We make small electronics for retail chains, which sell them under their own labels and reopen the price every year. Two chains want a foldable mini camera quadcopter for walkers and travellers. These people will carry it only if it fits a jacket pocket or a side pouch. Many of them will buy it only if it stays in the class under 250 g, where the rules for flying are lightest.

The owner unfolds it by hand, without tools, and swaps the battery pack in the field. The pack charges outside the aircraft, on a 7.2 V hub that we already sell. The picture must stay steady while the aircraft leans and shakes. The aircraft must find its way home by satellite, notice obstacles ahead and behind, and land by itself on short grass.

We buy the camera module: 13 mm square, 15.5 mm long with its lens, 4.2 g, 0.6 W.

The price will be pushed down after the first year. Tools should therefore serve for years, and bought parts should have more than one source where possible.

| Need | Target or limit |
|---|---|
| Take-off mass | 249 g |
| Folded, blades included | 155 x 110 x 75 mm at most |
| Hover on one pack | 28 min |
| Average draw in flight | 46 W at 7.2 V |
| Total thrust | at least twice the weight |
| Hand force to unfold or fold it, at the outer end of what moves | 2 N at most |
| Camera tilt | 90° down to 40° up |
| Steadying in pan and roll | ±30° each |
| Hard landing | 10 g, on level ground |
| Pack stays in | 20 g rearward |
| Air in flight | 0 to 40 °C |
| Yearly volume | 50,000 |
| Cost ex works, one pack included | 150 euros |

# The design

**What the numbers ask for**

Positions below run x to the right, y forward and z up from the floor, from the point midway between the motors.

Hover takes 249 / 4 = 62 g of thrust a rotor. The energy is 46 W x 28/60 h = 21.5 Wh. The design loads are:

- full thrust, 1.6 N a motor
- landing, 0.249 x 10 x 9.81 / 4 = 6 N a foot if shared evenly; the rear feet stand nearer the middle, 37 mm against 70, and take about 8 N each
- a pack of about 104 g at 20 g, 20 N on its catches

**Large rotors in a small pocket**

Rotors that never fold would have to share the 110 mm width, so each could measure 55 mm at most. Ideal hover power goes with one over the diameter, and 125.6 mm rotors need less than half as much. I take 125.6 mm on folding arms. Front and rear shafts stand 131 mm apart, which leaves 5.4 mm between the discs.

| Choice | Taken | Rejected, and why |
|---|---|---|
| Folded arms | two levels, rear pair below | One level: the beams lie side by side, and at least 8.5 mm more each side makes 96 mm over the blades into 113 |
| Propeller | two hinged blades | One piece, in line with the body: the four reach from y -92 to 113, so 205 mm overall |
| Body | central frame with two closures | Two half shells: opening one would disturb hinges and battery guides |
| Cells | two 18650, 43 g each | Pouch cells: flatter, but they need a stiffer case and are less standard |
| Gimbal drive | direct motors | Geared: play shows in the picture |

The rear arms fold forward first, under the front shoulders. Their blades end near z 30 and the shoulders begin at 36. The front arms then fold back above them. Where the front discs overlap the nose, the blades run above z 60, clear of it.

Two cells give 7.2 V x 3 Ah = 21.6 Wh. They slide in from behind, in a tunnel 40.6 x 21.9 mm at its mouth.

**A hinge that clicks and stays square**

A plain friction screw would loosen. Each hinge instead has a 2.5 mm pin, two face cams and a spring. The spring rate is about 28.6 N/mm, and 6.85 - 5.36 = 1.49 mm of squeeze gives 43 N. The cams stop partway up their ramps at both ends of the fold, 12° up when open, so they hold the arm against its stop.

The spring also presses the knuckle on the pin's 7.4 mm head, through a shim as wide. On a rear arm, thrust takes 1.6 N off that force: (42.6 - 1.6) x 3.7 = 152 mN m keeps the arm square. Thrust asks 1.6 x 73.6 = 118, so the hinge has 1.3 times that. A 6.4 mm head would give 41 x 3.2 = 131, and a spring 10% too weak would use that margin up. An arm that rocks in flight could bring the aircraft down on someone, so the head is about as wide as the shoulders have room for.

| Axis | Needs, mN m | Has, mN m |
|---|---|---|
| Rotor | 6 in hover, 16 flat out | 10 rated, 16 peak |
| Pan, body leaning 30° | 0.017 kg x 9.81 x 9 mm x 0.5 = 0.75 | 3 rated, 6 peak |
| Roll, 5 mm off balance | 0.013 x 9.81 x 5 = 0.64 | 3 rated, 6 peak |
| Tilt, 5 mm off balance | 0.009 x 9.81 x 5 = 0.44 | 3 rated, 6 peak |
| Fold | 23 from motor and wind | 71 to 87, estimated |

Every motor runs on two ball bearings without a reducer. Flat out, a blade of about 0.8 g pulls 0.0008 x 0.03 x 1414² = 48 N. Its eye has 5.2 mm² beside the bore, so it sees 9 MPa on average, and perhaps three times that at the bore's edge.

**Keeping shake out of the picture**

The gimbal hangs on four hollow silicone dampers and bounces at 38 Hz. Hover is 8,400 rpm, or 140 Hz, so about 1 / ((140/38)² - 1) = 8% of the shake passes. Pan and roll use the same cast link, which saves a tool. Pins between horns or pegs form the end stops, on which the controller homes.

**Pieces for 50,000 a year**

At this volume moulds pay, and walls near 1 mm keep the mass down. PC-ABS takes knocks and costs far less than magnesium or carbon plate. The cost aim settles that choice.

| Pieces | Material | Process |
|---|---|---|
| Frame, shells, arms and covers, battery case, cap and button, gimbal base, camera housing and back | PC-ABS | injection moulding |
| Blades | PA6-GF30 | injection moulding |
| Tail lenses; latches | PC; acetal | injection moulding |
| Hinge cams | stainless steel 420 | metal injection moulding, hardened |
| Hinge pins, blade screws | steel C10C | cold heading, thread rolling |
| Hinge springs; latch spring | spring steel; stainless steel 304 | coiling |
| Gimbal links | aluminium A380 | die casting, seats milled |
| Dampers | silicone | compression moulding |
| Heat sink | aluminium 6063-T6 | extrusion, sawn and drilled |
| Boards | FR4 | etched and reflowed |
| Cell cushion | foam | die cutting |

Moulding asks for draft on the tall walls, and for 3° where tool halves shut on each other, as at the ends of the arm slots. The frame needs slides for its tunnel and flanks. The cams have screw-shaped ramps that would be slow to mill.

**Bought parts**

Motors, cells, sensors, connectors, brass inserts and small screws are bought. Two obstacle cameras look forward and two back. A camera, a range sensor and a lamp look down for landing. A satellite aerial sits under the crown. Cells and screws are standard; second sources for motors, sensors and connectors are still to be found.

**Leads through things that turn**

Three leads a motor run inside the arm and round the knuckle at a radius of 4.3 mm. Folding draws 4.3 x 1.93 = 8 mm in front and 4.3 x 2.11 = 9 mm behind, from bights above the deck. The leads of the camera and of the roll and tilt motors pass through 3.4 mm shaft bores. Four motors at 5 A and 1.5 A for the other boards make 21.5 A, under the cells' 24 A.

**Order of building, and getting back in**

1. Close each arm round its motor and leads, then pin it to the frame.
2. Fit the motor board, the satellite board and the finished gimbal, then the top shell.
3. From below, fit the main board, plug in its leads, and add the heat sink and belly.
4. Fit the blades by hand of rotation. Build the pack separately and slide it in.

Four screws release the belly and reach the main board. Two holes in it let a driver reach the top shell's rear screws. The pack comes out by squeezing two buttons.

**Does it answer the brief?**

| Target | Verdict |
|---|---|
| 249 g | Missed: about 259 g, estimated from the pieces |
| Folded size | Met: about 137 x 96 x 65 mm |
| 28 min | Missed: 21.6 Wh / 46 W gives 28 min at 249 g, to an empty pack; at 259 g about 26.5 |
| 46 W at 7.2 V | Voltage met; draw missed at 259 g |
| Thrust | 4 x 160 / 259 = 2.5 times the weight, estimated; to be tested |
| Fold force | 87 / 66.7 = 1.3 N at the motor, estimated; to be tested |
| Tilt | Met: 120° down to 45° up |
| Pan and roll | Met: ±35° each; how steady the picture is, to be tested |
| 10 g landing | To be tested |
| Pack at 20 g | To be tested; a latch's shank sees about 22 MPa at 10 N |
| 0 to 40 °C in flight | To be tested |
| 50,000 a year | Not shown: the processes suit it, but cavities and tool life must be worked out, for 200,000 blades of each hand |
| 150 euros | Not costed; served by PC-ABS mouldings, standard cells and one link used twice; parts and tools must be priced before release |
| Short grass | Open: the rear blades turn 24 mm above the floor. I ask the buyer how tall the grass is; legs and feet may have to grow |
| Way home, obstacles | Aerial and cameras are in the model; to be tested in flight |
| 7.2 V hub | Voltage met; whether its contacts fit the pack's socket must be checked |

The mass is the worst fault, because it loses the class. It comes from 1 mm walls and steel-cased cells, and it must come down before tooling. The boards are 0.6 mm thick, all but the satellite board, which keeps the 1 mm that the dampers grip. At 1 mm the others would weigh 57 cm² x 0.04 cm x 1.85 g/cm³ = 4 g more. The 10 g that are still too many must be found in the mouldings' walls and the satellite aerial, at some cost in stiffness and reception. Still to be worked out: how much each of them gives, whether such walls fill in the mould, and how much more shake reaches the inertial sensor under a lighter aerial. The model doesn't have this change yet: it still has the heavier walls and aerial.

At 249 g the draw should be back at 46 W, which is still to be measured in hover, but 28 min still empties the pack, and bigger cells would lose the class again. So I ask the buyer: may the 28 min be counted to an empty pack?

Full throttle uses all of the motors' peak torque, so it is for bursts only. A hard landing puts about 4.2 N on a front foot, and so 4.2 x 77 = 320 mN m on its hinge. That overcomes the spring, and the arm rocks through its 0.3 mm gaps. What the pin, its insert and the cheek then carry must be worked out before release.

On the ground in still air, 2.2 W from about 30 cm² of sink means roughly 70 K above the air. So the controller must halve the processor's power whenever the rotors stand still, which isn't in the model yet: 1.1 W means roughly 35 to 40 K.

design.py (build123d, millimetres) builds the pieces and their assembly, and ends with product, the parts list, where each made piece names the folder of its shop programs. Its other words: bodies: what moves as one, the first standing still; joins: how the copies of a body hold; joints: a tree, each at 0 in the pose drawn; after: joints that move first; holds_by: the pair that keeps a setting, or hand, or load; stops: copies that meet at the end of a range; followers: pushed along until they touch; springs: their two ends; cables: drawn only; order: each copy with the way it comes from, and how far; show: about six seconds of the product at work; comes_out: pulls right out; yearly: how many are made in a year; spec: the ratings, loads, sizes and flows of such a product; drives: what moves each axis; tools: tool points with their payload; balances: it walks, flies, swims or balances. Part 1 of 3:

FILE: design.py
"""Folding 249 g camera quadcopter. +x is its right, +y its nose; the origin lies on the floor, midway between the motors."""

import math
from functools import cache
from typing import NamedTuple

from build123d import *


UP, DOWN = 1, -1
SIDES = (1, -1)  # right, left
BASE = (Align.CENTER, Align.CENTER, Align.MIN)

# Mouldings
WALL = 1.0
DRAFT, BOSS_DRAFT = 0.6, 0.8  # ribs and bores; the frame's posts
SHUT_OFF = 3  # the ends of a notch lean so far, as the tool's halves shut on each other beside it
COVE = WALL / 2  # the radius where walls meet
PLAY = 0.1  # a side, between moulded pieces that slide
RUN = 0.15  # across, a moulded bore on a pin or a bought part
LEAD_IN = 0.3
BODY_SCREW, SINK_SCREW, LONG_SCREW, SMALL_SCREW, PILOT, CLEAR = (1.6, 5), (1.6, 6), (1.6, 10), (1.4, 4), 1.3, 1.8  # thread-forming, with their holes
BOSS, HEAD_ROOM = 3.4, 3.5  # their bosses and counterbores

# Levels of the fuselage
BELLY_Z, LOW_SEAM, HIGH_SEAM = 4.5, 17.7, 42

# Plan of the fuselage
NOSE_Y, NOSE_R, NOSE_DRAFT, NOSE_ROUND = 86.3, 66, 2, 2
CHIN_Y, CHIN_R, CHIN_CORNER = 40, 120, 8
TAIL_SEAM, TAIL_Y, TAIL_HALF, TAIL_CORNER, TAIL_BLEND = -37.6, -50.5, 21.3, 2.5, 50
WAIST_HALF, WAIST_Y, WAIST_R, WAIST_LEAN = 24.5, 16, 800, 1.7  # at the high seam; the flanks spread toward the low one
BELLY_DRAFT, BELLY_ROUND = 3, 5


def waist(y, z=HIGH_SEAM):
    """Half the width of the flanks."""
    return WAIST_HALF - (y - WAIST_Y) ** 2 / (2 * WAIST_R) + (HIGH_SEAM - z) * math.tan(math.radians(WAIST_LEAN))


# Sections: y, half widths at the seam, at the edge and at the crease, drop of the band between these two, height from the seam
CANOPY_ROWS = [
    (-42, waist(-42), 21.9, 14.0, 5.2, 14.4),
    (-20, waist(-20), 22.8, 15.7, 4.9, 17.7),
    (0, waist(0), 23.3, 17.0, 4.6, 19.2),
    (20, waist(20), 23.5, 18.3, 4.3, 19.6),
    (30, waist(30), 23.6, 19.0, 4.2, 19.5),
    (38, 27.2, 26.0, 20.6, 4.5, 19.1),
    (46, 30.0, 28.8, 23.3, 4.4, 18.7),
    (64, 28.1, 27.0, 22.2, 3.9, 17.0),
    (81, 25.5, 24.6, 20.4, 3.3, 14.3),
    (90, 23.9, 23.1, 19.3, 3.0, 12.4),
]
CANOPY_CROWN, CANOPY_EDGE = 75, 3
TRAY_ROWS = [(34, 25.5, 25.0, 21.5, 3.4, 8.6), (46, 30.0, 29.4, 23.5, 3.8, 8.6), (64, 28.1, 27.6, 23.0, 3.2, 7.6), (81, 25.5, 25.1, 21.5, 2.3, 6.3), (90, 23.9, 23.5, 20.4, 2.0, 5.5)]  # depths
TRAY_CROWN, TRAY_EDGE = 150, 2

# Hinge shoulders: their corners, and for each face its distance from the seam at the hinge and its slope
FRONT_SHOULDER = [(17, 50), (28.6, 48.8), (33.9, 42.8), (34.2, 32.2), (21.5, 22.8), (17, 22.8)]
REAR_SHOULDER = [(17, -12), (22.5, -12), (33.3, -19.4), (33.5, -32.0), (21, -35.2), (17, -35.2)]
SHOULDER_CORNER, SHOULDER_EDGE, SHOULDER_DRAFT = 4, 1.8, 2.5
FRONT_CAP, FRONT_CHEEK, REAR_CHEEK, REAR_CAP = (13.3, 14.5), (6.0, 5), (7.0, 16), (12.8, 1)

# Arms. Along a beam runs u, across it v; z = 0 is the seam between arm and cover
MOTOR_X, MOTOR_Y = 88.5, 65.5
HINGE_X, FRONT_HINGE_Y, REAR_HINGE_Y = 28, 37.5, -23.5
FRONT_SWEEP, REAR_SWEEP = 19.5, -30.5
FRONT_FOLD, REAR_FOLD = 110.7, 120.8
ARM_TOP, ARM_BOTTOM, ARM_GAP = 6.8, 3.0, 0.3
KNUCKLE_R, KNUCKLE_EDGE, ARM_DRAFT = 6, 1.3, 1.5
ROOT_WALL = 1.5  # the beam's wall thins from this at the hinge to WALL at the motor
LANE = 2.15  # the leads run this far to each side of the spine
BEAM_OFFSET, BEAM_HALF, BEAM_CROWN, BEAM_EDGE = 2.2, 4.25, 30, 1.6  # the beam lies to the side that faces out when folded
BEAM_FLAT, BEAM_TOP, BEAM_BEVEL, COVER_DEEP, REAR_ROOT_HALF = 2.0, (6.5, 5.3), 2.2, 2.85, 4.65
POD_R, POD_RIM, POD_SEAT, POD_FLOOR, POD_WELL, POD_DISH, POD_ROUND = 9.8, 8.2, 5.7, 1.2, 8.75, 3.6, 2.6
POD_BLEND = 3  # where the beam runs into the pod
LUG_ANGLE, LUG_TOP, LUG_CORNER = 6.5, 5.4, 2.2
LUG, FOOT = (6.4, 12.8, 10), (8.4, 12.1, 6.4)  # from, to and width: at the seam, and on the floor
LAMP_D, LAMP_AT, LAMP_LONG = 1.4, 10.9, 2.4
WIRE_WINDOW, WINDOW_HIGH = (130, 265), 4.8  # where the leads leave the knuckle
ARM_STOP_HIGH = 7.8  # the open arm's flank meets the end of its slot this far from the cheek
COVER_SCREW, COVER_PILOT, COVER_BOSS, COVER_WELL, COVER_SPIGOT, COVER_INSET = (1.4, 5), 1.15, 2.9, (3.0, 1.2), 0.5, 15
LEG_SCREW = (5, 120)  # from the motor's axis: radius, and angle from its leads

# Fold hinge: two face cams in PTFE grease, pressed together by a spring
CAM_D, CAM_HIGH, CAM_EARS, EAR_CORNER = 5, 1.6, (7.2, 1.6), 0.3  # the cam that slides in the arm; span and width of its two ears
FIXED_CAM_D, FIXED_CAM_EARS, CAM_SUNK, CAM_JOURNAL = 5.1, (8.6, 2), 1.5, 1.1  # the one in the frame, on which the knuckle turns
LOBE_HIGH, LOBE_TOP, LOBE_RAMP, CAM_PRELOAD = 0.6, 41, 30, 12  # ramps of 31 degrees; open, the cams stand CAM_PRELOAD degrees up them
PIN_D, PIN_HEAD, PIN_THREAD = 2.5, (7.4, 1.0), (2, 2.8)  # the head's width keeps a rear arm square under thrust
HINGE_SPRING = {"wire": 0.85, "outer": 4.9, "active_coils": 2.75, "free_length": 6.85}
SHIM, INSERT = (7.4, 2.6, 0.2), (3.0, 3.0)
RELIEF = (2.1, 0.6)  # the counterbore that takes the run-out of a shoulder screw's thread
SEAT_R, SEAT_RIB, TUBE_R, KNUCKLE_END = 3.6, 1.4, 3.55, 1.2
ARM_HIGH = ARM_TOP + ARM_BOTTOM
SLOT_HIGH = ARM_HIGH + 2 * ARM_GAP
CAM_LIFT = LOBE_HIGH * CAM_PRELOAD / LOBE_RAMP
CAM_BACK = CAM_JOURNAL + LOBE_HIGH + CAM_LIFT + CAM_HIGH  # from the cheek to the back of the sliding cam
PIN_SEAT = ARM_GAP + ARM_HIGH + SHIM[2]  # from the cheek to the pin's head
PIN_LONG = CAM_SUNK + PIN_SEAT
HINGE_SPRING_FITTED = ARM_GAP + ARM_HIGH - KNUCKLE_END - CAM_BACK

# Rotors
BELL_D, BELL_FROM, BELL_TOP, MOTOR_HIGH, BELL_WALL = 17, 2.2, 8.9, 10, 0.45
MOTOR_BASE, MOTOR_PCD, MOTOR_SCREW, MOTOR_SHAFT, MOTOR_BEARING, MOTOR_TUBE = (15, 2.0), 10.5, (1.6, 3), 2, (5, 1.5), (6.2, 7.2)
MOTOR_SPIGOT = (6.4, 0.9)  # centres the motor in its pod
STATOR_D, STATOR_FROM, STATOR_HIGH, MAGNET_THICK = 13.8, 3.0, 3.0, 0.95
MOTOR_BEARING_Z = (0.7, MOTOR_TUBE[1] - MOTOR_BEARING[1])
TUBE_GAP = 0.2  # between the bearing tube and the blade seats that turn round it
PIVOT_R, FRONT_BLADE_ANGLE, REAR_BLADE_ANGLE = 5, -52, 51  # on the right side
BLADE_SCREW_HEAD, BLADE_SHOULDER, BLADE_THREAD = (5.2, 0.8), (2.8, 1.75), (2, 2.8)
RECESS, HEAD_EDGE = (2.1, 0.5, 0.9), 0.3  # span, width and depth of the cross
EYE_D, EYE_HIGH = 6.2, 1.6
# The blade's sections: radius, leading and trailing edge; then pitch angle, thickness, height of mid chord, camber and thickness of the edges
BLADE_ROWS = [
    (5.6, -2.9, 2.6, 0, 1.3, 0.8, 0, 0.8),
    (8.2, -4.0, 2.7, 3, 1.3, 0.85, 0, 0.7),
    (11.3, -4.7, 4.6, 9, 1.25, 0.9, 0.1, 0.5),
    (14.6, -5.0, 7.5, 15, 1.15, 0.8, 0.35, 0.3),
    (18.5, -5.2, 9.2, 19, 1.1, 0.6, 0.6, 0.25),
    (30, -5.1, 7.9, 17, 1.05, 0.9, 0.7, 0.25),
    (45, -3.9, 6.2, 12.5, 1.0, 1.3, 0.5, 0.25),
    (58, -1.8, 4.4, 10, 0.9, 1.6, 0.3, 0.25),
    (61.2, -0.9, 3.8, 9, 0.85, 1.7, 0.2, 0.25),
    (62.8, 0.6, 2.2, 9, 0.6, 1.7, 0, 0.25),
]
# Control points of a section: share of the chord, of the camber and of the thickness. A round nose; the tail stays full until it closes to its edge
AEROFOIL = [(0, 0, 0), (0, 0, 1.1), (0.2, 1.5, 1.1), (0.5, 1.6, 1.0), (0.85, 0.6, 1.1), (0.96, 0.15, 1.1), (1, 0, 0)]
BLADE_SWING = (-129, 97)  # toward the leading and the trailing side
STOWED = [(-10, (90, -90)), (-45, (60, -120))]  # front and rear: the rotor's turn and the swing of its two blades, to fold

# Frame
TUNNEL_HALF, TUNNEL_HIGH, TUNNEL_END, TUNNEL_DRAFT = 20.3, 21.9, 31, 0.52
FLANK_WALL = 1.15
TUNNEL_Z = HIGH_SEAM - 1.15 - TUNNEL_HIGH / 2
FRAME_RIBS, RIB_THICK, LOCATOR_HIGH = (-11, 6, 22), 1.2, 1.5
GUIDE_FROM = -22  # a wall down each side of the tunnel guides the pack and keeps the leads out of its way
DECK_HALF, FLOOR_HALF, LATTICE_HALF, LATTICE_BAR = 19.5, 15.3, 11.3, 1.8
GIMBAL_BAY = [(17.6, 41), (17.6, 75), (21.5, 75), (21.5, 80), (9, 84.2)]  # its right half
SIDE_VENTS, SIDE_VENT_HIGH = [(-22, 36.5, 14), (21.5, 33, 5)], 1.6  # y, z, length
NOSE_SCREW, NOSE_TOWER_Z, DECK_SCREW, DECK_POST_Z = (22.3, 61), 48, (17.6, -29.6), 45.5
BELLY_SCREWS, BELLY_POST_Z = [(19.3, 18), (18.4, -34.4)], 11.3  # the rear posts lie wholly under the tunnel; the belly's bosses end below the main board
TOWER_WELL = 5

# Dampers: hollow bulbs of 30 Shore A, 0.33 N/mm each. The gimbal bounces on them at 38 Hz, the inertial sensor's board at 60; the rotors hover at 140
DAMPER_HIGH, DAMPER_BULB, DAMPER_WALL, DAMPER_COLLAR = 5, 8, 0.5, (4.4, 0.5)
DAMPER_NECK, DAMPER_HEAD, DAMPER_BORE = 3.4, (4.5, 1.5), 2.4
GIMBAL_DAMPERS, GNSS_DAMPERS = [(21.3, 51), (21.3, 70.5)], [(16.6, 12), (16.6, 25)]

# Gimbal
PAN_Y, ROLL_Z = 62, 21
LINK_ROTOR, LINK_STATOR, LINK_THICK, LINK_STOCK, LINK_BEND, LINK_DRAFT = 18, 15, 1.6, 0.45, 5.5, 2  # the seats' distances from where the axes cross
LINK_HUB, LINK_NECK, LINK_SEAT, LINK_HORN = 13.4, 7, 7.4, 6.8
DRIVE_D, DRIVE_HIGH, DRIVE_FLANGE, DRIVE_PILOT, DRIVE_BORE, DRIVE_SHAFT, DRIVE_PCD = 13, 6, 1.8, (5, 1), 3.4, 4, 9  # the bore passes a lead's plug, 2 x 1.1, end on
DRIVE_SCREW, DRIVE_SCREW_HEAD, DRIVE_CLEAR = (1.4, 3), (2.5, 0.5), 1.6
TILT_Y = PAN_Y - LINK_STATOR + DRIVE_HIGH + LINK_ROTOR
GIMBAL_BASE_Z = ROLL_Z + LINK_ROTOR + DRIVE_HIGH
GIMBAL_PLATE, GIMBAL_EAR, GIMBAL_SPOKE, GIMBAL_HUB = 1.1, 6.2, 5, 17
CAMERA_X, CAMERA_Y, CAMERA_HIGH, CAMERA_CORNER, CAMERA_EDGE, CAMERA_DRAFT = (-14, 9.3), (-7.5, 10), 18, 4.5, 1.5, 1
CAMERA_SEAT, CAMERA_WALL, SEAT_WALL = LINK_STATOR - DRIVE_HIGH, 1.2, 1.7
GLASS, LENS_D, SENSOR_MOUNT = (13.4, 12, 3, 0.5), 9.6, (13, -6.2, -1.6)
CAMERA_RIBS, CAMERA_PAD = 4.2, 10  # the ribs lie this far to each side of the lens's axis
DRIVER_SLOT, DRIVER_PAST = 4.4, 1.7  # width at the mouth; its end lies this far past the front screw
# End stops: a pin beside each stator, between two horns or pegs. The controller homes on them, and works STOP_MARGIN inside them
PAN_RANGE, ROLL_RANGE, TILT_RANGE, STOP_MARGIN = 35, 35, (-120, 45), 2
STOP_R, STOP_PIN, STOP_HOLE, STOP_PIN_LONG, STOP_PEG, STOP_BOSS = 8.4, 1.5, 1.55, (10, 6), (1.8, 12.4), (4, 2.4)  # the pins are bonded in
HORN_STOP, TILT_STOPS = max(PAN_RANGE, ROLL_RANGE) + STOP_MARGIN, (TILT_RANGE[0] - STOP_MARGIN, TILT_RANGE[1] + STOP_MARGIN)

# Boards: right half of each outline, with its holes
BOARD_THICK, BOARD_HOLE, SMALL_HOLE, BOARD_CORNER = 0.6, 1.9, 1.6, 1
GNSS_THICK = WALL  # the satellite board fills the necks of its dampers
ESC_Z, ESC_OUTLINE, ESC_HOLES = 45, [(14, -36), (14, -26.5), (18, -26.5), (18, 6.5)], [(15, 3.5), (15, -23.5)]
MAIN_Z, MAIN_OUTLINE, MAIN_HOLES = 11.8, [(7, -48.5), (7, -41.5), (16, -41.5), (16, 36)], [(13.3, 24), (13.3, -6), (13.3, -30)]
GNSS_SEAT = HIGH_SEAM - 0.35
GNSS_Z, GNSS_OUTLINE = GNSS_SEAT + DAMPER_HIGH, [(19.6, 8.5), (19.6, 29)]
GIMBAL_BOARD_Z, GIMBAL_BOARD_OUTLINE, GIMBAL_BOARD_HOLES = GIMBAL_BASE_Z + 6, [(14.5, 47), (14.5, 70), (4.5, 70), (4.5, 82)], [(12, PAN_Y - 1)]
COMPASS_Y = 79
GAUGE_Y, GAUGE_HOLES = -43, [(11.5, 48), (19.3, 22.7)]  # it stands upright: x, z
GAUGE_OUTLINE = [(21.2, 20.8), (21.2, 24.6), (12.4, 24.6), (12.4, 32.8), (15, 32.8), (15, 51.5)]
CHIP, CHIP_Y, PAD_THICK = (12, 12, 1.2), 9, 0.9
SINK_Y, SINK_HALF, SINK_WEB, SINK_THICK, SINK_FINS, SINK_FIN_HIGH = (-10, 28), 16, 11.2, 1.0, 8, 2.7
PATCH, PATCH_Y = (18, 18, 4), sum(y for _, y in GNSS_DAMPERS) / 2
# Where the leads meet the boards (right side, where there are two)
PHASE_X, PHASE_PITCH, PHASE_Y = 16.2, 2.3, (-3.4, -15.6)  # the middle hole of the front and the rear motor
ESC_LINK, MAIN_LINK = (0, 2.2), (10, -13.2)  # all the main board's sockets are on its underside; the satellite board's is the link's twin
MAIN_AERIAL, MAIN_LAMP, MAIN_FRONT_EYE, MAIN_REAR_EYE = (13, 32.4), (8.4, 32.4), (5.2, 25), (11.2, -36.6)
LAMP_POLES = (0.85, 0.4)  # from the middle of a lamp's socket: outward, and to each side
MAIN_GIMBAL, GNSS_SOCKET, GIMBAL_SOCKET = (0, 19.6), (-8.6, 13), (0, 51)
GIMBAL_MOTOR_SOCKETS, CAMERA_SOCKET = [(-9.4, 66.9), (0, 66.9), (9.4, 66.9)], (0, 56.5)
GAUGE_LEADS = [(9.4, 34.4), (-9.4, 34.4), (0, 23)]  # plus, minus, and between the cells
THERMISTOR_LEAD = (0.8, 24.9)
PHASE_WIRE, COAX, FLEX, CELL_WIRE, LAMP_WIRE, THERMISTOR_WIRE = 0.8, 0.7, 0.3, 1.4, 0.4, 0.4
CAMERA_LEAD, DRIVE_LEAD = 1.15, 0.85  # round bundles: 20 micro-coaxial cores of 0.22, and 8 wires of 0.25

# Sensors and lamps but for the tail lenses
EYE_BARREL, EYE_BODY = (5.4, 2.4), (6.5, 3.2)
FRONT_EYE, REAR_EYE = (16, 81.2, 47.4), (12, -47.8, 13.4)  # the middle of each shoulder
DOWN_Y, DOWN_PITCH, DOWN_BARREL, DOWN_BODY = -20, 8.5, 4.6, (6.5, 4.2)
AERIAL = (3.6, 0.4, 26, 8)  # width, thickness, length, start below the seam
TAIL_LENS, TAIL_LENS_Z, TAIL_LENS_HALF = [(22.0, -45.2), (21.4, -49.0), (18.6, -49.0), (16.3, -42), (18.5, -42), (19.6, -45.2)], LOW_SEAM - 2.3, 2.3
USB_MOUTH = (12.6, MAIN_Z + BOARD_THICK - 1.8)  # takes the 12.35 x 6.5 grip of a USB-C plug, whose middle lies 1.6 above the main board
BELLY_VENTS, BELLY_VENT, CHIN_VENT = (-6, 1, 8, 15, 22), (22, 2.4), (5, 4.5, 2, 5)
FEET, FOOT_SIZE = (11.5, -37), (5.6, 12)  # folded, it rests on these and on the front of its belly
BUMPER = (25.65, 1.6, 28)  # face, depth, y

# Battery: two 18650 cells; only the cap is seen
CELL_D, CELL_LONG, CELL_Y, CELL_PITCH, CELL_BUTTON = 18.4, 65, -37.3, 18.7, (6.6, 0.3)
CELL_RING = (17.6, 7.4, CELL_BUTTON[1])  # insulates the can's rim round the plus pole
SEPARATOR = (62, 8, CELL_PITCH - CELL_D)  # between the two cans
THERMISTOR, THERMISTOR_Y, THERMISTOR_ANGLE = (1.6, 4), CELL_Y + 20, 225  # a bead on the right can, in the groove under the cells
STRIP, TAB_Z = (7, 0.2), (26.4, 36.4)
CUSHION, CUSHION_Z, CUSHION_FITTED, CUSHION_CORNER, CUSHION_RIB = (35, 7, 3), 28.7, 2, 1.5, (15.2, 4)
CASE_WALL, CASE_GAP, CASE_CORNER, CASE_COVE, FLANGE_THICK = 0.9, 0.15, 10, 0.3, 1.1  # the cove thickens the corners
CASE_LEDGE, CASE_LEAD = 1.2, 1.5  # the cells butt on a ledge, which keeps the strip off the end wall; the nose's chamfer
CELL_FRONT = CELL_Y + CELL_LONG
FLANGE_Y, CASE_END = TAIL_SEAM - 0.05, CELL_FRONT + CASE_LEDGE + CASE_WALL
CAP_FRONT, CAP_BACK, CAP_ROUND, CAP_TAPER, CAP_SLOPE, CAP_LOW = TAIL_SEAM - 0.2, -49.4, 6.5, 4, 8, 19.3
LATCH_Z, LATCH_TRAVEL, LATCH_BUTTON, LATCH_BODY_X, LATCH_PEG = 39.3, 1.1, (23.2, 6.8, 5.4), 17, (1.5, 11)
LATCH_TONGUE, SPRING_Y = (11, 0.9), -40.45  # the tongue slides on the gauge board, behind the spring, and keeps the latch square: inner end, thickness
HOOK, HOOK_BARB, HOOK_GAP, HOOK_LEAD = (18.9, 20.1, 2.6), 0.9, 0.25, 2.85
HOOK_CATCH = TAIL_SEAM + RIB_THICK + (LATCH_Z + HOOK[2] / 2 - LOW_SEAM + 1) * math.tan(math.radians(TUNNEL_DRAFT)) + HOOK_GAP  # just past the tail wall
HOOK_TIP = HOOK_CATCH + HOOK_LEAD
LATCH_SPRING = {"wire": 0.4, "outer": 2.8, "active_coils": 30, "free_length": 42}  # 4.3 N fitted, 5.5 with both buttons pressed
POWER_Z, POWER_BUTTON, POWER_SWITCH, POWER_TRAVEL, POWER_GAP = 29.5, (7, 8.6), (4, 3, 1.9), 0.25, 0.25
GAUGE_LAMPS, GAUGE_LAMP_Z, GAUGE_LAMP_D = (-4.5, -1.5, 1.5, 4.5), 37, 1.2
PLUG, PLUG_DEEP, BLADES = (15, 4), 4.6, (6, 2.2, 0.5, 2.4, 4)  # housing; blades: count, pitch, thickness, height, reach
PLUG_Z = ESC_Z + BOARD_THICK + PLUG[1] / 2
PLUG_NOTCH = (PLUG[0] + 1.2, PLUG_Z + PLUG[1] / 2 + 0.5)  # in the top shell's tail wall: width at its top, and the level of that
SHELL_GATE, GATE_RIM, GATE_ROOM = (5, 0.9), 0.3, 0.6  # the top shell is gated on a pad over that notch; a dimple in the pack's flange clears the vestige


def tan(degrees):
    return math.tan(math.radians(degrees))


def polar(radius, degrees):
    return Vector(radius, 0).rotate(Axis.Z, degrees)


def both(points):
    """Points of the right side, each followed by its twin on the left."""
    return [(side * x, *rest) for x, *rest in points for side in SIDES]


def outline_of(half):
    """The corners of a symmetric outline, from those of its right half."""
    return [*half, *((-x, y) for x, y in reversed(half) if x)]


class Arm(NamedTuple):
    """A right arm. hand: the side of the beam that faces out when folded; way: from its cheek on the frame to its knuckle."""

    hinge_y: float
    sweep: float
    fold: float
    hand: int
    way: int
    cheek_z: float
    seam_z: float
    root_half: float
    blade_angle: float

    @property
    def motor(self):
        return Vector(MOTOR_X - HINGE_X, self.hand * MOTOR_Y - self.hinge_y).rotate(Axis.Z, -self.sweep)

    @property
    def lead_angle(self):
        """From the motor's axis toward the mouth of the beam."""
        return 180 + math.degrees(math.asin((self.motor.Y - self.hand * BEAM_OFFSET) / POD_R))

    @property
    def screws(self):
        """Two in the beam, and in front a third beside the leg."""
        leg = tuple(self.motor + polar(LEG_SCREW[0], self.lead_angle + LEG_SCREW[1]))[:2]
        return [*((u, self.hand * BEAM_OFFSET) for u in (COVER_INSET, self.motor.X - COVER_INSET)), *([leg] if self.hand > 0 else [])]

    @property
    def cam_angle(self):
        """Where the fixed cam's ears point, square to its lobes: lobe stands on lobe halfway through the fold."""
        return self.sweep - self.hand * (LOBE_TOP + LOBE_RAMP - CAM_PRELOAD) + 90


FRONT = Arm(FRONT_HINGE_Y, FRONT_SWEEP, FRONT_FOLD, 1, UP, HIGH_SEAM, HIGH_SEAM + ARM_GAP + ARM_BOTTOM, BEAM_HALF, FRONT_BLADE_ANGLE)
REAR = Arm(REAR_HINGE_Y, REAR_SWEEP, REAR_FOLD, -1, DOWN, LOW_SEAM, LOW_SEAM - ARM_GAP - ARM_TOP, REAR_ROOT_HALF, REAR_BLADE_ANGLE)
FORWARD = Plane((0, 0, 0), x_dir=(-1, 0, 0), z_dir=(0, 1, 0))  # its z is the product's y, its y the product's z

# ---------------------------------------------------------------- Shapes that several pieces are cut from


def row_at(rows, station):
    """The sizes at a station, on a smooth curve through the rows that never overshoots them."""
    steps = [b[0] - a[0] for a, b in zip(rows, rows[1:])]
    rates = [[(v - u) / h for u, v in zip(a, b)] for a, b, h in zip(rows, rows[1:], steps)]
    slopes = [rates[0], *([2 * p * q / (p + q) if p * q > 0 else 0 for p, q in zip(a, b)] for a, b in zip(rates, rates[1:])), rates[-1]]
    k = max(i for i in range(len(steps)) if i == 0 or rows[i][0] <= station)
    t, h = (station - rows[k][0]) / steps[k], steps[k]
    return [(1 + 2 * t) * (1 - t) ** 2 * a + t * (1 - t) ** 2 * h * p + t * t * (3 - 2 * t) * b + t * t * (t - 1) * h * q for a, b, p, q in zip(rows[k], rows[k + 1], slopes[k], slopes[k + 1])]


def rows_between(rows, count):
    return [row_at(rows, rows[0][0] + (rows[-1][0] - rows[0][0]) * k / (count - 1)) for k in range(count)]


def crowned(wide, edge, crease, drop, top, crown, corner, inset, low):
    """A section in XY: flanks from y = -low, a round edge, a bevelled band, a crease and a crown; all moved in by inset."""
    sag = crown - math.sqrt(crown**2 - crease**2)
    seam, knee, ridge = Vector(wide, 0), Vector(edge, top - sag - drop), Vector(crease, top - sag)
    flank, band = (Vector((b - a).Y, -(b - a).X).normalized() for a, b in ((seam, knee), (knee, ridge)))
    roof = Vector(crease, crown - sag).normalized()
    knee -= (flank + band) * inset / (1 + flank.dot(band))
    ridge -= (band + roof) * inset / (1 + band.dot(roof))
    foot = Vector(knee.X + (knee.Y + low) * flank.Y / flank.X, -low)
    run = max(corner - inset, 0.4) * tan(flank.get_angle(band) / 2)
    start, end = (knee + (p - knee).normalized() * run for p in (foot, ridge))
    right = [(foot, start), (start, knee, end), (end, ridge)]
    left = [[Vector(-p.X, p.Y) for p in reversed(points)] for points in reversed(right)]
    arch = (ridge, Vector(0, 2 * (top - inset) - ridge.Y), left[0][0])
    return Wire([Edge.make_bezier(*points) for points in (*right, arch, *left, (left[-1][-1], foot))])


def round_end(start, end, radius, steps=6):
    """Evenly spaced stations along a wall that ends in a round edge, each with how far the wall has come in."""
    way, step = math.copysign(1, end - start), radius * math.pi / 2 / steps
    turn, count = end - way * radius, round((abs(end - start) - radius) / step)
    arc = [(turn + way * radius * math.sin(k * step / radius), radius * (1 - math.cos(k * step / radius))) for k in range(steps)]
    return [*((start + (turn - start) * k / count, 0) for k in range(count)), *arc, (end, 0.93 * radius)]


def turned_to(shape, seam, way):
    """A shape that was drawn upward from z = 0, set on a seam or hung from it."""
    return (shape if way == UP else shape.mirror(Plane.XY)).moved(Pos(0, 0, seam))


def tapered(sketch, start, end, angle=DRAFT):
    """A sketch in XY, drawn from z = start to z = end and narrowing on the way."""
    with BuildPart() as prism:
        extrude(sketch, amount=abs(end - start), dir=(0, 0, 1))
        if angle:
            draft(prism.faces().filter_by(lambda f: abs(f.normal_at().Z) < 0.01), Plane.XY, angle)
    return turned_to(prism.part, start, UP if end > start else DOWN)


def peg(d, start, end, at=(0, 0), angle=DRAFT):
    """A round boss or bore along z that has the diameter d at its narrow end."""
    high = abs(end - start)
    shape = Solid.make_cone(d / 2 + high * tan(angle), d / 2, high) if angle else Solid.make_cylinder(d / 2, high)
    return turned_to(shape.moved(Pos(at[0], at[1])), start, UP if end > start else DOWN)


def lead_in(d, z, way, at=(0, 0)):
    """The chamfer of a bore that starts at z and runs up or down."""
    return peg(d - 2 * PLAY, z, z + way * (LEAD_IN + PLAY), at, 45)


def rounded(width, length, corner=0.0, at=(0, 0), angle=0.0):
    with BuildSketch() as sketch:
        with Locations(tuple(at)[:2]):
            RectangleRounded(width, length, corner, angle) if corner else Rectangle(width, length, angle)
    return sketch.sketch


def polygon(points, corner=0.0):
    points = [Vector(p) for p in points]
    anticlockwise = sum(a.cross(b).Z for a, b in zip(points, points[1:] + points[:1])) > 0
    with BuildSketch() as sketch:
        Polygon(*(points if anticlockwise else points[::-1]), align=None)
        if corner:
            fillet(sketch.vertices(), corner)
    return sketch.sketch


def pair(shape):
    return [shape, shape.mirror(Plane.YZ)]


def shoulder(corners, face, inset):
    """The right shoulder that a hinge lies in, standing on z = 0, under a face that slopes outward."""
    high, slope = face
    with BuildPart() as pad:
        with BuildSketch(Plane.XY.offset(-1 - inset)) as plan:
            add(polygon(corners))
            fillet(plan.vertices().filter_by(lambda v: v.X > HINGE_X), SHOULDER_CORNER)
            offset(amount=(1 + inset) * tan(SHOULDER_DRAFT) - inset, kind=Kind.INTERSECTION)
        extrude(amount=2 * high + 4, taper=SHOULDER_DRAFT)
        split(bisect_by=Plane((HINGE_X, 0, high), z_dir=(tan(slope), 0, 1)).offset(-inset), keep=Keep.BOTTOM)
        roof = pad.faces().sort_by(Axis.Z)[-1]
        fillet(roof.edges().filter_by(lambda e: e.center().X > corners[0][0] + 2), SHOULDER_EDGE - inset)
    return pad.part


def hull(rows, crown, corner, face, inset):
    """Canopy or nose tray, drawn upward from its seam: a loft, the round nose and both front shoulders."""
    with BuildPart() as skin:
        add(Solid.make_loft([Plane.XZ.offset(-y) * crowned(*sizes, crown, corner, inset, 2.5 + inset) for y, *sizes in rows_between(rows, round((rows[-1][0] - rows[0][0]) / 4))]))
        face_cone = peg(2 * (NOSE_R - inset - 40 * tan(NOSE_DRAFT)), -5, 40, (0, NOSE_Y - NOSE_R), NOSE_DRAFT)
        add(Solid.make_box(80, 30, 40, Plane((-40, NOSE_Y - 15, -4))) - face_cone, mode=Mode.SUBTRACT)
        nose = skin.faces().sort_by(Axis.Y)[-1]
        fillet(nose.edges().filter_by(lambda e: e.center().Z > -2), NOSE_ROUND - inset)
        add(pair(shoulder(FRONT_SHOULDER, face, inset)))
    return skin.part


@cache
def canopy_skin(inset):
    with BuildPart() as skin:
        add(hull(CANOPY_ROWS, CANOPY_CROWN, CANOPY_EDGE, FRONT_CAP, inset))
        split(bisect_by=Plane((0, TAIL_SEAM + inset, 0), z_dir=(0, 1, -tan(DRAFT))))
    return turned_to(skin.part, HIGH_SEAM, UP)


@cache
def tray_skin(inset):
    return turned_to(hull(TRAY_ROWS, TRAY_CROWN, TRAY_EDGE, FRONT_CHEEK, inset), HIGH_SEAM, DOWN)


@cache
def low_plan(inset, tail=0.0):
    """The fuselage at the low seam: chin, flanks and a tail with corners of that radius. Without it the flanks run on past the battery's seam."""
    back, front = TAIL_SEAM if tail else TAIL_Y, CHIN_Y - CHIN_R + math.sqrt(CHIN_R**2 - WAIST_HALF**2) - inset
    flank = [(waist(y, LOW_SEAM) - inset, y) for y in (back, 0, front)]
    with BuildSketch() as plan:
        with BuildLine():
            for side in SIDES:
                ThreePointArc(*((side * x, y) for x, y in flank))
            Polyline(flank[0], *(both([(TAIL_HALF - 0.9 * inset, TAIL_Y + inset)]) if tail else []), (-flank[0][0], back))
            ThreePointArc(flank[-1], (0, CHIN_Y - inset), (-flank[-1][0], front))
        make_face()
        fillet(plan.vertices().filter_by(lambda v: v.Y > 0), CHIN_CORNER - inset)
        if tail:
            fillet(plan.vertices().filter_by(lambda v: abs(v.Y - TAIL_SEAM) < 0.1), TAIL_BLEND - inset)
            fillet(plan.vertices().filter_by(lambda v: v.Y < TAIL_Y + inset + 0.1), tail)
    return plan.sketch


@cache
def flank_skin(inset):
    """The battery's tunnel from outside; it runs a little past both seams."""
    past = 2 + inset
    return tapered(low_plan(inset - past * tan(WAIST_LEAN)), LOW_SEAM - past, HIGH_SEAM + past + 2, WAIST_LEAN)


@cache
def rear_cheeks(inset):
    return pair(turned_to(shoulder(REAR_SHOULDER, REAR_CHEEK, inset), LOW_SEAM, UP))


@cache
def belly_skin(inset):
    stations = round_end(-2 - inset, LOW_SEAM - BELLY_Z - inset, BELLY_ROUND - inset)
    with BuildPart() as skin:
        add(Solid.make_loft([low_plan(inset + shrink + z * tan(BELLY_DRAFT), TAIL_CORNER - inset).wire().moved(Pos(0, 0, z)) for z, shrink in stations]))
        add(pair(shoulder(REAR_SHOULDER, REAR_CAP, inset)))
    return turned_to(skin.part, LOW_SEAM, DOWN)


def block(x0, x1, y0, y1, z0, z1):
    return Solid.make_box(abs(x1 - x0), abs(y1 - y0), abs(z1 - z0), Plane((min(x0, x1), min(y0, y1), min(z0, z1))))


@cache
def tunnel():
    """The room that the battery slides into."""
    back = TAIL_Y - 5
    grow = 2 * (TAIL_SEAM - back) * tan(TUNNEL_DRAFT)
    with BuildPart() as room:
        add(FORWARD * tapered(rounded(2 * TUNNEL_HALF + grow, TUNNEL_HIGH + grow, at=(0, TUNNEL_Z)), back, TUNNEL_END, TUNNEL_DRAFT))
        fillet(room.faces().sort_by(Axis.Z)[-1].edges().sort_by(SortBy.LENGTH)[-2:], COVE)
    return room.part


def tunnel_floor(y):
    return TUNNEL_Z - TUNNEL_HIGH / 2 + (y - TAIL_SEAM) * tan(TUNNEL_DRAFT)


def tunnel_half(y):
    return TUNNEL_HALF - (y - TAIL_SEAM) * tan(TUNNEL_DRAFT)


def leg_plan(arm, z, inset):
    near, far, wide = (top + (top - foot) * z / arm.seam_z for top, foot in zip(LUG, FOOT))
    corner = LUG_CORNER + 0.7 * z / arm.seam_z
    return rounded(far - near - 2 * inset, wide - 2 * inset, corner - inset, arm.motor + polar((near + far) / 2, LUG_ANGLE), LUG_ANGLE)


def pod_blend(arm):
    """In plan: the round corners with which the beam runs into the pod. They die away just under both skins."""
    with BuildSketch() as plan:
        with Locations(tuple(arm.motor)[:2]):
            Circle(POD_R - PLAY)
        add(rounded(POD_R + 6, 2 * (BEAM_HALF - PLAY), at=(arm.motor.X - POD_R / 2 - 3, arm.hand * BEAM_OFFSET)))
        fillet(plan.vertices().filter_by(lambda v: arm.motor.X - POD_R - 1 < v.X < arm.motor.X), POD_BLEND)
    return plan.sketch


@cache
def arm_skin(arm, way, inset):
    """The arm (UP) or its cover (DOWN): knuckle, beam, motor pod and, in front, lug or leg."""
    outer, length, past = BEAM_OFFSET + arm.root_half, arm.motor.X, 1 + inset
    sides = [(0, -5, 5), (4, -4.1, outer), (11, BEAM_OFFSET - arm.root_half, outer), (length, BEAM_OFFSET - BEAM_HALF, BEAM_OFFSET + BEAM_HALF)]
    if way == UP:
        tops = [(1.3, 1.1, BEAM_TOP[0]), (1.5, 1.3, BEAM_TOP[0]), (BEAM_HALF - BEAM_FLAT, BEAM_BEVEL, BEAM_TOP[0] - 0.1), (BEAM_HALF - BEAM_FLAT, BEAM_BEVEL - 0.2, BEAM_TOP[1])]
    else:
        tops = [(1.4, 1.1, COVER_DEEP)] * 4
    with BuildPart() as skin:
        sections = []
        for u, v0, v1, band, drop, top in rows_between([(*a, *b) for a, b in zip(sides, tops)], 24):
            half, at = (v1 - v0) / 2, Plane((u, arm.hand * (v0 + v1) / 2, 0), x_dir=(0, 1, 0), z_dir=(1, 0, 0))
            deep = inset * (1 + (ROOT_WALL / WALL - 1) * (1 - u / length)) if way == UP else inset
            sections.append(at * crowned(half, half - (top - drop) * tan(ARM_DRAFT), half - band, drop, top, BEAM_CROWN, BEAM_EDGE, deep, past + 0.5))
        add(Solid.make_loft(sections))
        pod_top = POD_DISH - inset if way == DOWN else POD_SEAT - POD_FLOOR * inset / WALL if inset else POD_RIM
        knuckle_top = (ARM_TOP if way == UP else ARM_BOTTOM) - inset
        for at, radius, top, edge in (((0, 0), KNUCKLE_R, knuckle_top, KNUCKLE_EDGE), (tuple(arm.motor), POD_R, pod_top, POD_ROUND if way == DOWN else 0.3)):
            barrel = peg(2 * (radius - inset - top * tan(1)), -past, top, at, 1)
            add(barrel.fillet(max(edge - inset, 0.3), barrel.edges().group_by(Axis.Z)[-1]))
        if not inset:
            web = tapered(pod_blend(arm), 0, (BEAM_TOP[1] if way == UP else COVER_DEEP) - BEAM_BEVEL / 2, 2 * ARM_DRAFT)
            add(web.fillet(BEAM_EDGE if way == UP else WALL, web.faces().sort_by(Axis.Z)[-1].edges()))
        if arm is FRONT:
            top = LUG_TOP - inset if way == UP else arm.seam_z - inset
            if way == UP:
                lug = tapered(leg_plan(arm, 0, inset - past * tan(3)), -past, top, 3)
            else:
                lug = Solid.make_loft([leg_plan(arm, -z, inset).wire().moved(Pos(0, 0, z)) for z in (-past, top)], ruled=True)
            add(lug.fillet(max(1 - inset, 0.3), lug.faces().sort_by(Axis.Z)[-1].edges()))
    return turned_to(skin.part, 0, way)


def cap_section(y, shrink, inset):
    """Across the battery's cap: the canopy's last section, carried down to the tail's shelf."""
    _, _, edge, crease, drop, top = row_at(CANOPY_ROWS, CAP_FRONT)
    back = CAP_FRONT - y
    moved = inset + shrink + back * tan(CAP_TAPER)
    high = HIGH_SEAM - CAP_LOW + top - back * tan(CAP_SLOPE)
    return Plane((0, y, CAP_LOW), x_dir=(1, 0, 0), z_dir=(0, -1, 0)) * crowned(waist(CAP_FRONT, CAP_LOW), edge, crease, drop, high, CANOPY_CROWN, CANOPY_EDGE + moved - inset, moved, -inset - back * tan(1) - shrink / 4)


@cache
def cap_skin(inset):
    stations = round_end(CAP_FRONT + 0.4 + inset / 2, CAP_BACK + inset, CAP_ROUND - inset)
    return Solid.make_loft([cap_section(y, shrink, inset) for y, shrink in stations])


# ---------------------------------------------------------------- Fuselage


def arm_slot(arm):
    """The notch that a right arm swings in. Its end on the outer side is the stop of the open arm."""
    flank = BEAM_OFFSET + arm.root_half - (ARM_STOP_HIGH - abs(arm.seam_z - arm.cheek_z)) * tan(ARM_DRAFT)
    stop = flank + ARM_STOP_HIGH * tan(SHUT_OFF) + 0.03
    face = [Vector(HINGE_X, arm.hinge_y) + Vector(u, arm.hand * stop).rotate(Axis.Z, arm.sweep) for u in (-3.5, 16)]
    rest = [(45, -20), (25.3, -20), (24.9, -11), (21, -5), (21, 3)]
    plan = polygon([*face, *((x, arm.hinge_y + arm.hand * y) for x, y in rest)])
    return tapered(plan, arm.cheek_z - arm.way * 0.01, arm.cheek_z + arm.way * SLOT_HIGH, SHUT_OFF)


def pin_socket(arm):
    """The ring in the cover that steadies the head of a hinge pin, webbed to the shoulder's wall."""
    face, at, bore = arm.cheek_z + arm.way * SLOT_HIGH, (HINGE_X, arm.hinge_y), PIN_HEAD[0] + 2 * PLAY
    web = tapered(rounded(bore, 4, at=(HINGE_X + bore / 2, arm.hinge_y)), face + arm.way * 6, face)
    return peg(bore + 2 * WALL, face + arm.way * 6, face, at) + web - peg(bore, face - arm.way, face + arm.way * 7, at)


def cam_plan(d, ears, grow=0.0):
    with BuildSketch() as plan:
        Circle(d / 2 + grow)
        RectangleRounded(ears[0] + 2 * grow, ears[1] + 2 * grow, EAR_CORNER + grow)
    return plan.sketch


def hinge_seat(arm):
    """A ribbed boss in the frame's cheek, and the pockets in it for the fixed cam and the insert."""
    at, back = (HINGE_X, arm.hinge_y), lambda depth: arm.cheek_z - arm.way * depth
    ribs = [tapered(rounded(w, l, at=(HINGE_X + dx, arm.hinge_y)), back(10), back(-1)) for w, l, dx in ((8, SEAT_RIB, 4), (SEAT_RIB, 22, 0))]
    place = Pos(*at) * Rot(0, 0, arm.cam_angle)
    pockets = [place * tapered(cam_plan(FIXED_CAM_D, FIXED_CAM_EARS, RUN / 2), back(-1), back(CAM_SUNK), 0), lead_in(FIXED_CAM_D + RUN - 0.2, back(0), -arm.way, at), peg(INSERT[0] - 0.07, back(0), back(CAM_SUNK + INSERT[1]), at), peg(PIN_THREAD[0] + 0.3, back(0), back(CAM_SUNK + INSERT[1] + 0.6), at, 0)]
    ears = place * tapered(rounded(*(size + 2.2 for size in FIXED_CAM_EARS), 1.2), back(10), back(-1))
    return [peg(2 * SEAT_R, back(10), back(-1), at), ears, *ribs], pockets


def towers():
    """Hollow posts in the nose: where they stand, how high, and the hole in their top."""
    return [*((at, GIMBAL_BASE_Z - DAMPER_HIGH, DAMPER_NECK) for at in both(GIMBAL_DAMPERS)), *((at, NOSE_TOWER_Z, CLEAR) for at in both([NOSE_SCREW]))]


def lattice():
    """Windows between the cross frames, each braced both ways."""
    stations = (TAIL_SEAM + 1, *FRAME_RIBS)
    with BuildSketch() as windows:
        for back, front in zip(stations, stations[1:]):
            with Locations((0, (back + front) / 2)):
                RectangleRounded(2 * LATTICE_HALF, front - back - 3, 1)
                for side in SIDES:
                    Rectangle(4 * LATTICE_HALF, LATTICE_BAR, side * math.degrees(math.atan2(front - back - 3, 2 * LATTICE_HALF)), mode=Mode.SUBTRACT)
        with Locations((0, (FRAME_RIBS[-1] + TUNNEL_END) / 2)):
            RectangleRounded(2 * LATTICE_HALF, TUNNEL_END - FRAME_RIBS[-1] - 4, 1)
    return windows.sketch


def side_vents(side):
    vents = [Plane.YZ * tapered(rounded(long, SIDE_VENT_HIGH, SIDE_VENT_HIGH / 2 - 0.1, (y, z)), TUNNEL_HALF + 1.8, WAIST_HALF + 2, 0) for y, z, long in SIDE_VENTS]
    return vents if side > 0 else [vent.mirror(Plane.YZ) for vent in vents]


def guide_wall(top):
    """The right one, before the tunnel is cut from it, and the pilaster that carries the belly's front post."""
    thick = FLANK_WALL + (top - LOW_SEAM) * tan(TUNNEL_DRAFT)
    ends = (GUIDE_FROM, FRAME_RIBS[-1])
    plan = polygon([*((tunnel_half(y) + thick, y) for y in ends), *((DECK_HALF - 0.5, y) for y in reversed(ends))])
    return [tapered(plan, top, LOW_SEAM - 1, TUNNEL_DRAFT), peg(BOSS + 0.3, top, LOW_SEAM - 1, BELLY_SCREWS[0])]


def damper_seats():
    """Shallow pockets in the deck, under the satellite board's dampers."""
    return [tapered(rounded(DAMPER_COLLAR[0] + 4, DAMPER_COLLAR[0] + 0.4, 2, (x + math.copysign(1.8, x), y)), HIGH_SEAM + 1, GNSS_SEAT, 0) for x, y in both(GNSS_DAMPERS)]


def make_frame():
    seats = [hinge_seat(arm) for arm in (FRONT, REAR)]
    top = HIGH_SEAM + 1
    with BuildPart() as room:
        add([flank_skin(FLANK_WALL), tray_skin(WALL), *rear_cheeks(WALL)])
        ribs = [tapered(rounded(60, RIB_THICK + 2 * (top - LOW_SEAM) * tan(TUNNEL_DRAFT), at=(0, y)), top, LOW_SEAM - 1, TUNNEL_DRAFT) for y in (*FRAME_RIBS, TAIL_SEAM + RIB_THICK / 2 - 0.02)]
        deck, floor = (block(-half, half, TAIL_SEAM, TUNNEL_END - 0.5, z - 2, z + 2) for half, z in ((DECK_HALF, HIGH_SEAM), (FLOOR_HALF, LOW_SEAM)))
        add([*ribs, deck, floor, *(s for solids in (guide_wall(top), *(bosses for bosses, _ in seats)) for solid in solids for s in pair(solid))], mode=Mode.SUBTRACT)
        add([peg(TOWER_WELL + 2 * WALL, HIGH_SEAM - 10, z, at) for at, z, _ in towers()], mode=Mode.SUBTRACT)
    with BuildPart() as frame:
        add([flank_skin(0), tray_skin(0), *rear_cheeks(0)])
        # a cove where the nose tray and the front shoulders hang on the chin
        fillet(frame.edges().filter_by(lambda e: TUNNEL_Z + 2 < e.center().Z < HIGH_SEAM - 5 and FRAME_RIBS[-1] + 2 < e.center().Y < CHIN_Y and abs(e.center().X) < WAIST_HALF + 1), COVE)
        add(room.part, mode=Mode.SUBTRACT)
        add(block(-40, 40, TAIL_SEAM, NOSE_Y + 5, LOW_SEAM, HIGH_SEAM), mode=Mode.INTERSECT)
        # coves where the ribs and the tail wall meet the flanks and the tunnel's walls
        uprights = frame.edges().filter_by(lambda e: e.bounding_box().size.Z > TUNNEL_HIGH and abs(e.center().X) > TUNNEL_HALF)
        fillet(uprights.filter_by(lambda e: any(abs(e.center().Y - y) < RIB_THICK for y in (*FRAME_RIBS, TAIL_SEAM + 1.5 * RIB_THICK))), COVE)
        # the shelf over the tail, on which the battery is started
        with BuildSketch(Plane.XY.offset(LOW_SEAM)) as shelf:
            add(polygon(both([(waist(TAIL_SEAM, LOW_SEAM) - 0.1, TAIL_SEAM)]) + both([(TAIL_HALF - 0.3, TAIL_Y)])[::-1]))
            fillet(shelf.vertices().group_by(Axis.Y)[0], CAP_ROUND)
        extrude(amount=tunnel_floor(TAIL_SEAM) - LOW_SEAM + 0.02)
        # posts above the deck, and locators at both seams
        add([peg(TOWER_WELL + 2 * WALL, HIGH_SEAM, NOSE_TOWER_Z, at) for at in both([NOSE_SCREW])])
        add([peg(BOSS + 0.2, HIGH_SEAM - 1, z, at, BOSS_DRAFT) for places, z in ((ESC_HOLES, ESC_Z), ([DECK_SCREW], DECK_POST_Z)) for at in both(places)])
        for seam, way in ((HIGH_SEAM, UP), (LOW_SEAM, DOWN)):
            add([tapered(rounded(2, RIB_THICK, at=(side * (waist(y, seam) - WALL - 1.25), y)), seam, seam + way * LOCATOR_HIGH, 0) for y in FRAME_RIBS[:2] for side in SIDES])
        # posts under the floor, for the main board and the belly
        add([peg(BOSS, tunnel_floor(y + BOSS), z, (x, y), BOSS_DRAFT) for places, z in ((MAIN_HOLES, MAIN_Z + BOARD_THICK), (BELLY_SCREWS, BELLY_POST_Z)) for x, y in both(places)])
        bridges = zip(BELLY_SCREWS, (BELLY_SCREWS[0][1] - BOSS / 2, TAIL_SEAM))
        add([block(side * (FLOOR_HALF - 1), side * x, back, y + BOSS / 2, LOW_SEAM, tunnel_floor(y + BOSS)) for (x, y), back in bridges for side in SIDES])
        add(tunnel(), mode=Mode.SUBTRACT)
        windows = [tapered(lattice(), z - 2.5, z + 2.5, 0) for z in (LOW_SEAM, HIGH_SEAM)]
        bay = tapered(polygon(outline_of(GIMBAL_BAY), 1.5), HIGH_SEAM - 10, HIGH_SEAM, 0)
        add([*windows, bay, *side_vents(1), *side_vents(-1), *(s for _, pockets in seats for pocket in pockets for s in pair(pocket))], mode=Mode.SUBTRACT)
        wells = [s for at, z, hole in towers() for s in (peg(TOWER_WELL, HIGH_SEAM - 10, z - WALL, at), peg(hole, z - 2, z + 1, at, 0))]
        pilots = [peg(PILOT - 0.05, z, end, at, BOSS_DRAFT) for places, z, end in ((ESC_HOLES, ESC_Z, HIGH_SEAM - 2), (MAIN_HOLES, MAIN_Z, LOW_SEAM), (BELLY_SCREWS, BELLY_POST_Z, LOW_SEAM)) for at in both(places)]
        holes = [peg(d, DECK_POST_Z, HIGH_SEAM - 2, at, 0) for places, d in (([DECK_SCREW], CLEAR), (GNSS_DAMPERS, DAMPER_NECK)) for at in both(places)]
        add([*wells, *pilots, *holes, *damper_seats()], mode=Mode.SUBTRACT)
    return frame.part


def eye_hole(x, y, z, way):
    return FORWARD * peg(EYE_BARREL[0] + RUN, y - way, y + way * 30, (-x, z), 0)


def shell_notches():
    """Open at the seam: the front arms' slots and the way for the battery's plug."""
    (wide, top), low, long = PLUG_NOTCH, HIGH_SEAM - 1, 20
    plug = rounded(wide + 2 * (top - low) * tan(SHUT_OFF), long, at=(0, TAIL_SEAM + 3 * WALL - long / 2))
    return [*pair(arm_slot(FRONT)), tapered(plug, low, top, SHUT_OFF)]

def make_top_shell():
    posts = [*((at, NOSE_TOWER_Z) for at in both([NOSE_SCREW])), *((at, DECK_POST_Z) for at in both([DECK_SCREW]))]
    x, y, z = FRONT_EYE
    with BuildPart() as room:
        add(canopy_skin(WALL))
        fillet(room.faces().sort_by(Axis.Y)[0].edges().filter_by(lambda e: e.center().Z > HIGH_SEAM), COVE)
        eye_pad = tapered(rounded(EYE_BODY[0] + 1, 8, at=(x, y + 3.9)), HIGH_SEAM + 16, HIGH_SEAM + 1.5)
        add([*(peg(BOSS, HIGH_SEAM + 20, foot, at) for at, foot in posts), *pair(pin_socket(FRONT)), *pair(eye_pad)], mode=Mode.SUBTRACT)
    with BuildPart() as shell:
        add(canopy_skin(0))
        add(room.part, mode=Mode.SUBTRACT)
        split(bisect_by=Plane.XY.offset(HIGH_SEAM))
        # an upright pad on the drafted tail wall, on which the gate is cut off flush
        wide, high = SHELL_GATE
        add(block(-wide / 2 - GATE_RIM, wide / 2 + GATE_RIM, TAIL_SEAM, TAIL_SEAM + WALL / 2, PLUG_NOTCH[1] - WALL, PLUG_NOTCH[1] + high + GATE_RIM))
        add([*shell_notches(), *(eye_hole(*at, 1) for at in both([FRONT_EYE])), *(peg(PILOT, foot, foot + 6, at, 0) for at, foot in posts)], mode=Mode.SUBTRACT)
    return shell.part


def foot_shape(at, inset):
    pad = tapered(rounded(FOOT_SIZE[0] - 2 * inset, FOOT_SIZE[1] - 2 * inset, FOOT_SIZE[0] / 2 - 0.1 - inset, at), BELLY_Z + 0.5 + inset, inset, 6)
    return pad.fillet(max(1.2 - inset, COVE), pad.faces().sort_by(Axis.Z)[0].edges())


@cache
def footed_belly(inset):
    """The belly's skin with both feet, each on a round root."""
    with BuildPart() as skin:
        add([belly_skin(inset), *(foot_shape(at, inset) for at in both([FEET]))])
        sole = skin.faces().filter_by(Plane.XY).sort_by(SortBy.AREA).filter_by_position(Axis.Z, BELLY_Z - 0.1, BELLY_Z + inset + 0.1)[-1]
        fillet([edge for root in sole.inner_wires() for edge in root.edges()], COVE + inset)
    return skin.part


def belly_notches():
    """Open at the seam: the rear arms' slots, the USB socket's mouth and the tail lenses' seats."""
    top, seat = LOW_SEAM + 1, TAIL_LENS_Z - TAIL_LENS_HALF
    usb = tapered(rounded(USB_MOUTH[0] + 2 * (top - USB_MOUTH[1]) * tan(SHUT_OFF), 5, at=(0, TAIL_Y)), top, USB_MOUTH[1], SHUT_OFF)
    gap = PLAY / 4 + (top - seat) * tan(SHUT_OFF)
    inner, back, front = TAIL_LENS[2][0] - gap, TAIL_LENS[2][1] - gap, TAIL_LENS[0][1] + gap
    lens = tapered(polygon([(inner, back), (HINGE_X, back), (HINGE_X, front), (inner, front)]), top, seat, SHUT_OFF)
    return [*pair(arm_slot(REAR)), usb, *pair(lens)]


def make_belly_cover():
    x, y, z = REAR_EYE
    seat = BELLY_POST_Z - WALL
    with BuildPart() as room:
        add(footed_belly(WALL))
        eye_pad = tapered(rounded(EYE_BODY[0] + 1, 6, at=(x, y - 2.9)), BELLY_Z, LOW_SEAM - 0.5)
        add([*(peg(HEAD_ROOM + 2 * WALL, BELLY_Z, BELLY_POST_Z, at) for at in both(BELLY_SCREWS)), *pair(pin_socket(REAR)), *pair(eye_pad)], mode=Mode.SUBTRACT)
    with BuildPart() as belly:
        add(footed_belly(0))
        # the folded rear arms come to rest on these
        add(pair(tapered(rounded(BUMPER[1], 3, 0.5, (BUMPER[0] - BUMPER[1] / 2, BUMPER[2])), LOW_SEAM, REAR.seam_z - 1.4)))
        add(room.part, mode=Mode.SUBTRACT)
        split(bisect_by=Plane.XY.offset(LOW_SEAM), keep=Keep.BOTTOM)
        add([*belly_notches(), *(eye_hole(*at, -1) for at in both([REAR_EYE]))], mode=Mode.SUBTRACT)
        add([s for at in both(BELLY_SCREWS) for s in (peg(HEAD_ROOM, BELLY_Z - 1, seat, at), peg(CLEAR, seat - 1, BELLY_POST_Z + 1, at, 0))], mode=Mode.SUBTRACT)
        # air comes in at the chin, runs along the sink's fins and leaves below; three windows look down, and two holes let a driver reach the top shell's rear screws
        count, pitch, wide, long = CHIN_VENT
        with BuildSketch(Plane.XY.offset(BELLY_Z - 1)):
            with Locations(*((0, y) for y in BELLY_VENTS)):
                SlotOverall(*BELLY_VENT)
            with Locations((0, CHIN_Y - long / 2 - 2.2)), GridLocations(pitch, 0, count, 1):
                SlotOverall(long, wide, 90)
            with Locations((0, DOWN_Y)), GridLocations(DOWN_PITCH, 0, 3, 1):
                Circle(DOWN_BARREL / 2 + 0.3)
            with Locations(*both([DECK_SCREW])):
                Circle(HEAD_ROOM / 2)
        extrude(amount=BELLY_ROUND + 1, mode=Mode.SUBTRACT)
    return belly.part


def make_tail_lens():
    with BuildPart() as lens:
        add([tapered(polygon(TAIL_LENS, 0.4), 0, way * TAIL_LENS_HALF) for way in (UP, DOWN)])
    return lens.part


# ---------------------------------------------------------------- Arms


def motor_screws(arm):
    return [arm.motor + polar(MOTOR_PCD / 2, arm.lead_angle + turn) for turn in (60, 180, 300)]


def cam_bore(arm, grow):
    """The bore of the knuckle with its two keyways, open toward the frame's cheek."""
    mouth, end = (-ARM_BOTTOM, ARM_TOP) if arm.way == UP else (ARM_TOP, -ARM_BOTTOM)
    keyways = tapered(rounded(*(size + 2 * grow for size in CAM_EARS), EAR_CORNER + grow), mouth - arm.way, mouth + arm.way * (CAM_BACK + LOBE_HIGH), 0)
    return [peg(CAM_D + 2 * grow - 0.1, mouth - arm.way, end - arm.way * (KNUCKLE_END + PLAY - grow)), keyways, lead_in(CAM_D + 2 * grow, mouth, arm.way)]


def knuckle_tube(grow=0.0):
    """Across the tube round the hinge's bore, with a boss behind each keyway."""
    return cam_plan(2 * (TUBE_R - WALL), CAM_EARS, WALL + grow)


def wire_window(arm):
    plan = polygon([(0, 0), *(polar(2 * KNUCKLE_R, arm.hand * turn) for turn in (WIRE_WINDOW[0], sum(WIRE_WINDOW) / 2, WIRE_WINDOW[1]))])
    with BuildSketch() as foot:
        offset(plan, WINDOW_HIGH * tan(SHUT_OFF), kind=Kind.INTERSECTION)
    return tapered(foot.sketch, -1, WINDOW_HIGH, SHUT_OFF)


@cache
def make_arm(arm):
    beam = arm.hand * BEAM_OFFSET
    with BuildPart() as room:
        add(arm_skin(arm, UP, WALL))
        (u0, _), (u1, _) = arm.screws[:2]
        spine = tapered(rounded(u1 - u0, WALL, at=((u0 + u1) / 2, beam)), ARM_TOP, 1)
        add([spine, *(peg(COVER_BOSS, ARM_TOP, -COVER_SPIGOT, at) for at in arm.screws)], mode=Mode.SUBTRACT)
    with BuildPart() as part:
        add(arm_skin(arm, UP, 0))
        add(room.part, mode=Mode.SUBTRACT)
        split(bisect_by=Plane.XY)
        add(wire_window(arm), mode=Mode.SUBTRACT)
        add([tapered(knuckle_tube((ARM_HIGH - WALL / 2) * tan(DRAFT)), ARM_TOP - WALL / 2, -ARM_BOTTOM), *(peg(COVER_BOSS, 0, -COVER_SPIGOT, at) for at in arm.screws)])
        well = peg(2 * POD_WELL, POD_RIM + 1, POD_SEAT, tuple(arm.motor))
        lead_slot = tapered(rounded(3.6, 4, 1, arm.motor + polar(6.3, arm.lead_angle), arm.lead_angle), POD_SEAT - 2, POD_SEAT + 1, 0)
        holes = [peg(d, POD_SEAT - 2, POD_SEAT + 1, tuple(at), 0) for d, at in ((MOTOR_SPIGOT[0] + PLAY, arm.motor), *((CLEAR, at) for at in motor_screws(arm)))]
        pilots = [peg(COVER_PILOT, -1, COVER_SCREW[1] - 0.6, at, 0) for at in arm.screws]
        lamp = [peg(LAMP_D + RUN, LUG_TOP - 2, LUG_TOP + 1, tuple(arm.motor + polar(LAMP_AT, LUG_ANGLE)), 0)] if arm is FRONT else []
        add([well, lead_slot, *holes, *pilots, *lamp, *cam_bore(arm, PLAY), peg(PIN_D + RUN, -ARM_BOTTOM - 1, ARM_TOP + 1, angle=0)], mode=Mode.SUBTRACT)
    return part.part


@cache
def make_arm_cover(arm):
    well_d, well_deep = COVER_WELL
    with BuildPart() as room:
        add(arm_skin(arm, DOWN, WALL))
        add([tapered(rounded(well_d + 2 * WALL, 3 * BEAM_HALF, at=at), -ARM_BOTTOM, 1) for at in arm.screws[:2]], mode=Mode.SUBTRACT)
        for at in arm.screws[2:]:
            add(peg(well_d + 2 * WALL, -POD_DISH, 1, at), mode=Mode.SUBTRACT)
    with BuildPart() as cover:
        add(arm_skin(arm, DOWN, 0))
        add(room.part, mode=Mode.SUBTRACT)
        split(bisect_by=Plane.XY, keep=Keep.BOTTOM)
        seats = [s for at in arm.screws for s in (peg(well_d, -ARM_BOTTOM - 1, well_deep - COVER_DEEP, at), peg(COVER_SCREW[0] + 0.2, -ARM_BOTTOM, 1, at, 0), peg(COVER_BOSS + 2 * PLAY, 1, -COVER_SPIGOT, at))]
        add([*seats, tapered(knuckle_tube(PLAY), -ARM_BOTTOM - 1, 0, 0)], mode=Mode.SUBTRACT)
    return cover.part


def make_front_arm_right():
    return make_arm(FRONT)


def make_front_arm_left():
    return mirror(make_arm(FRONT), Plane.XZ)
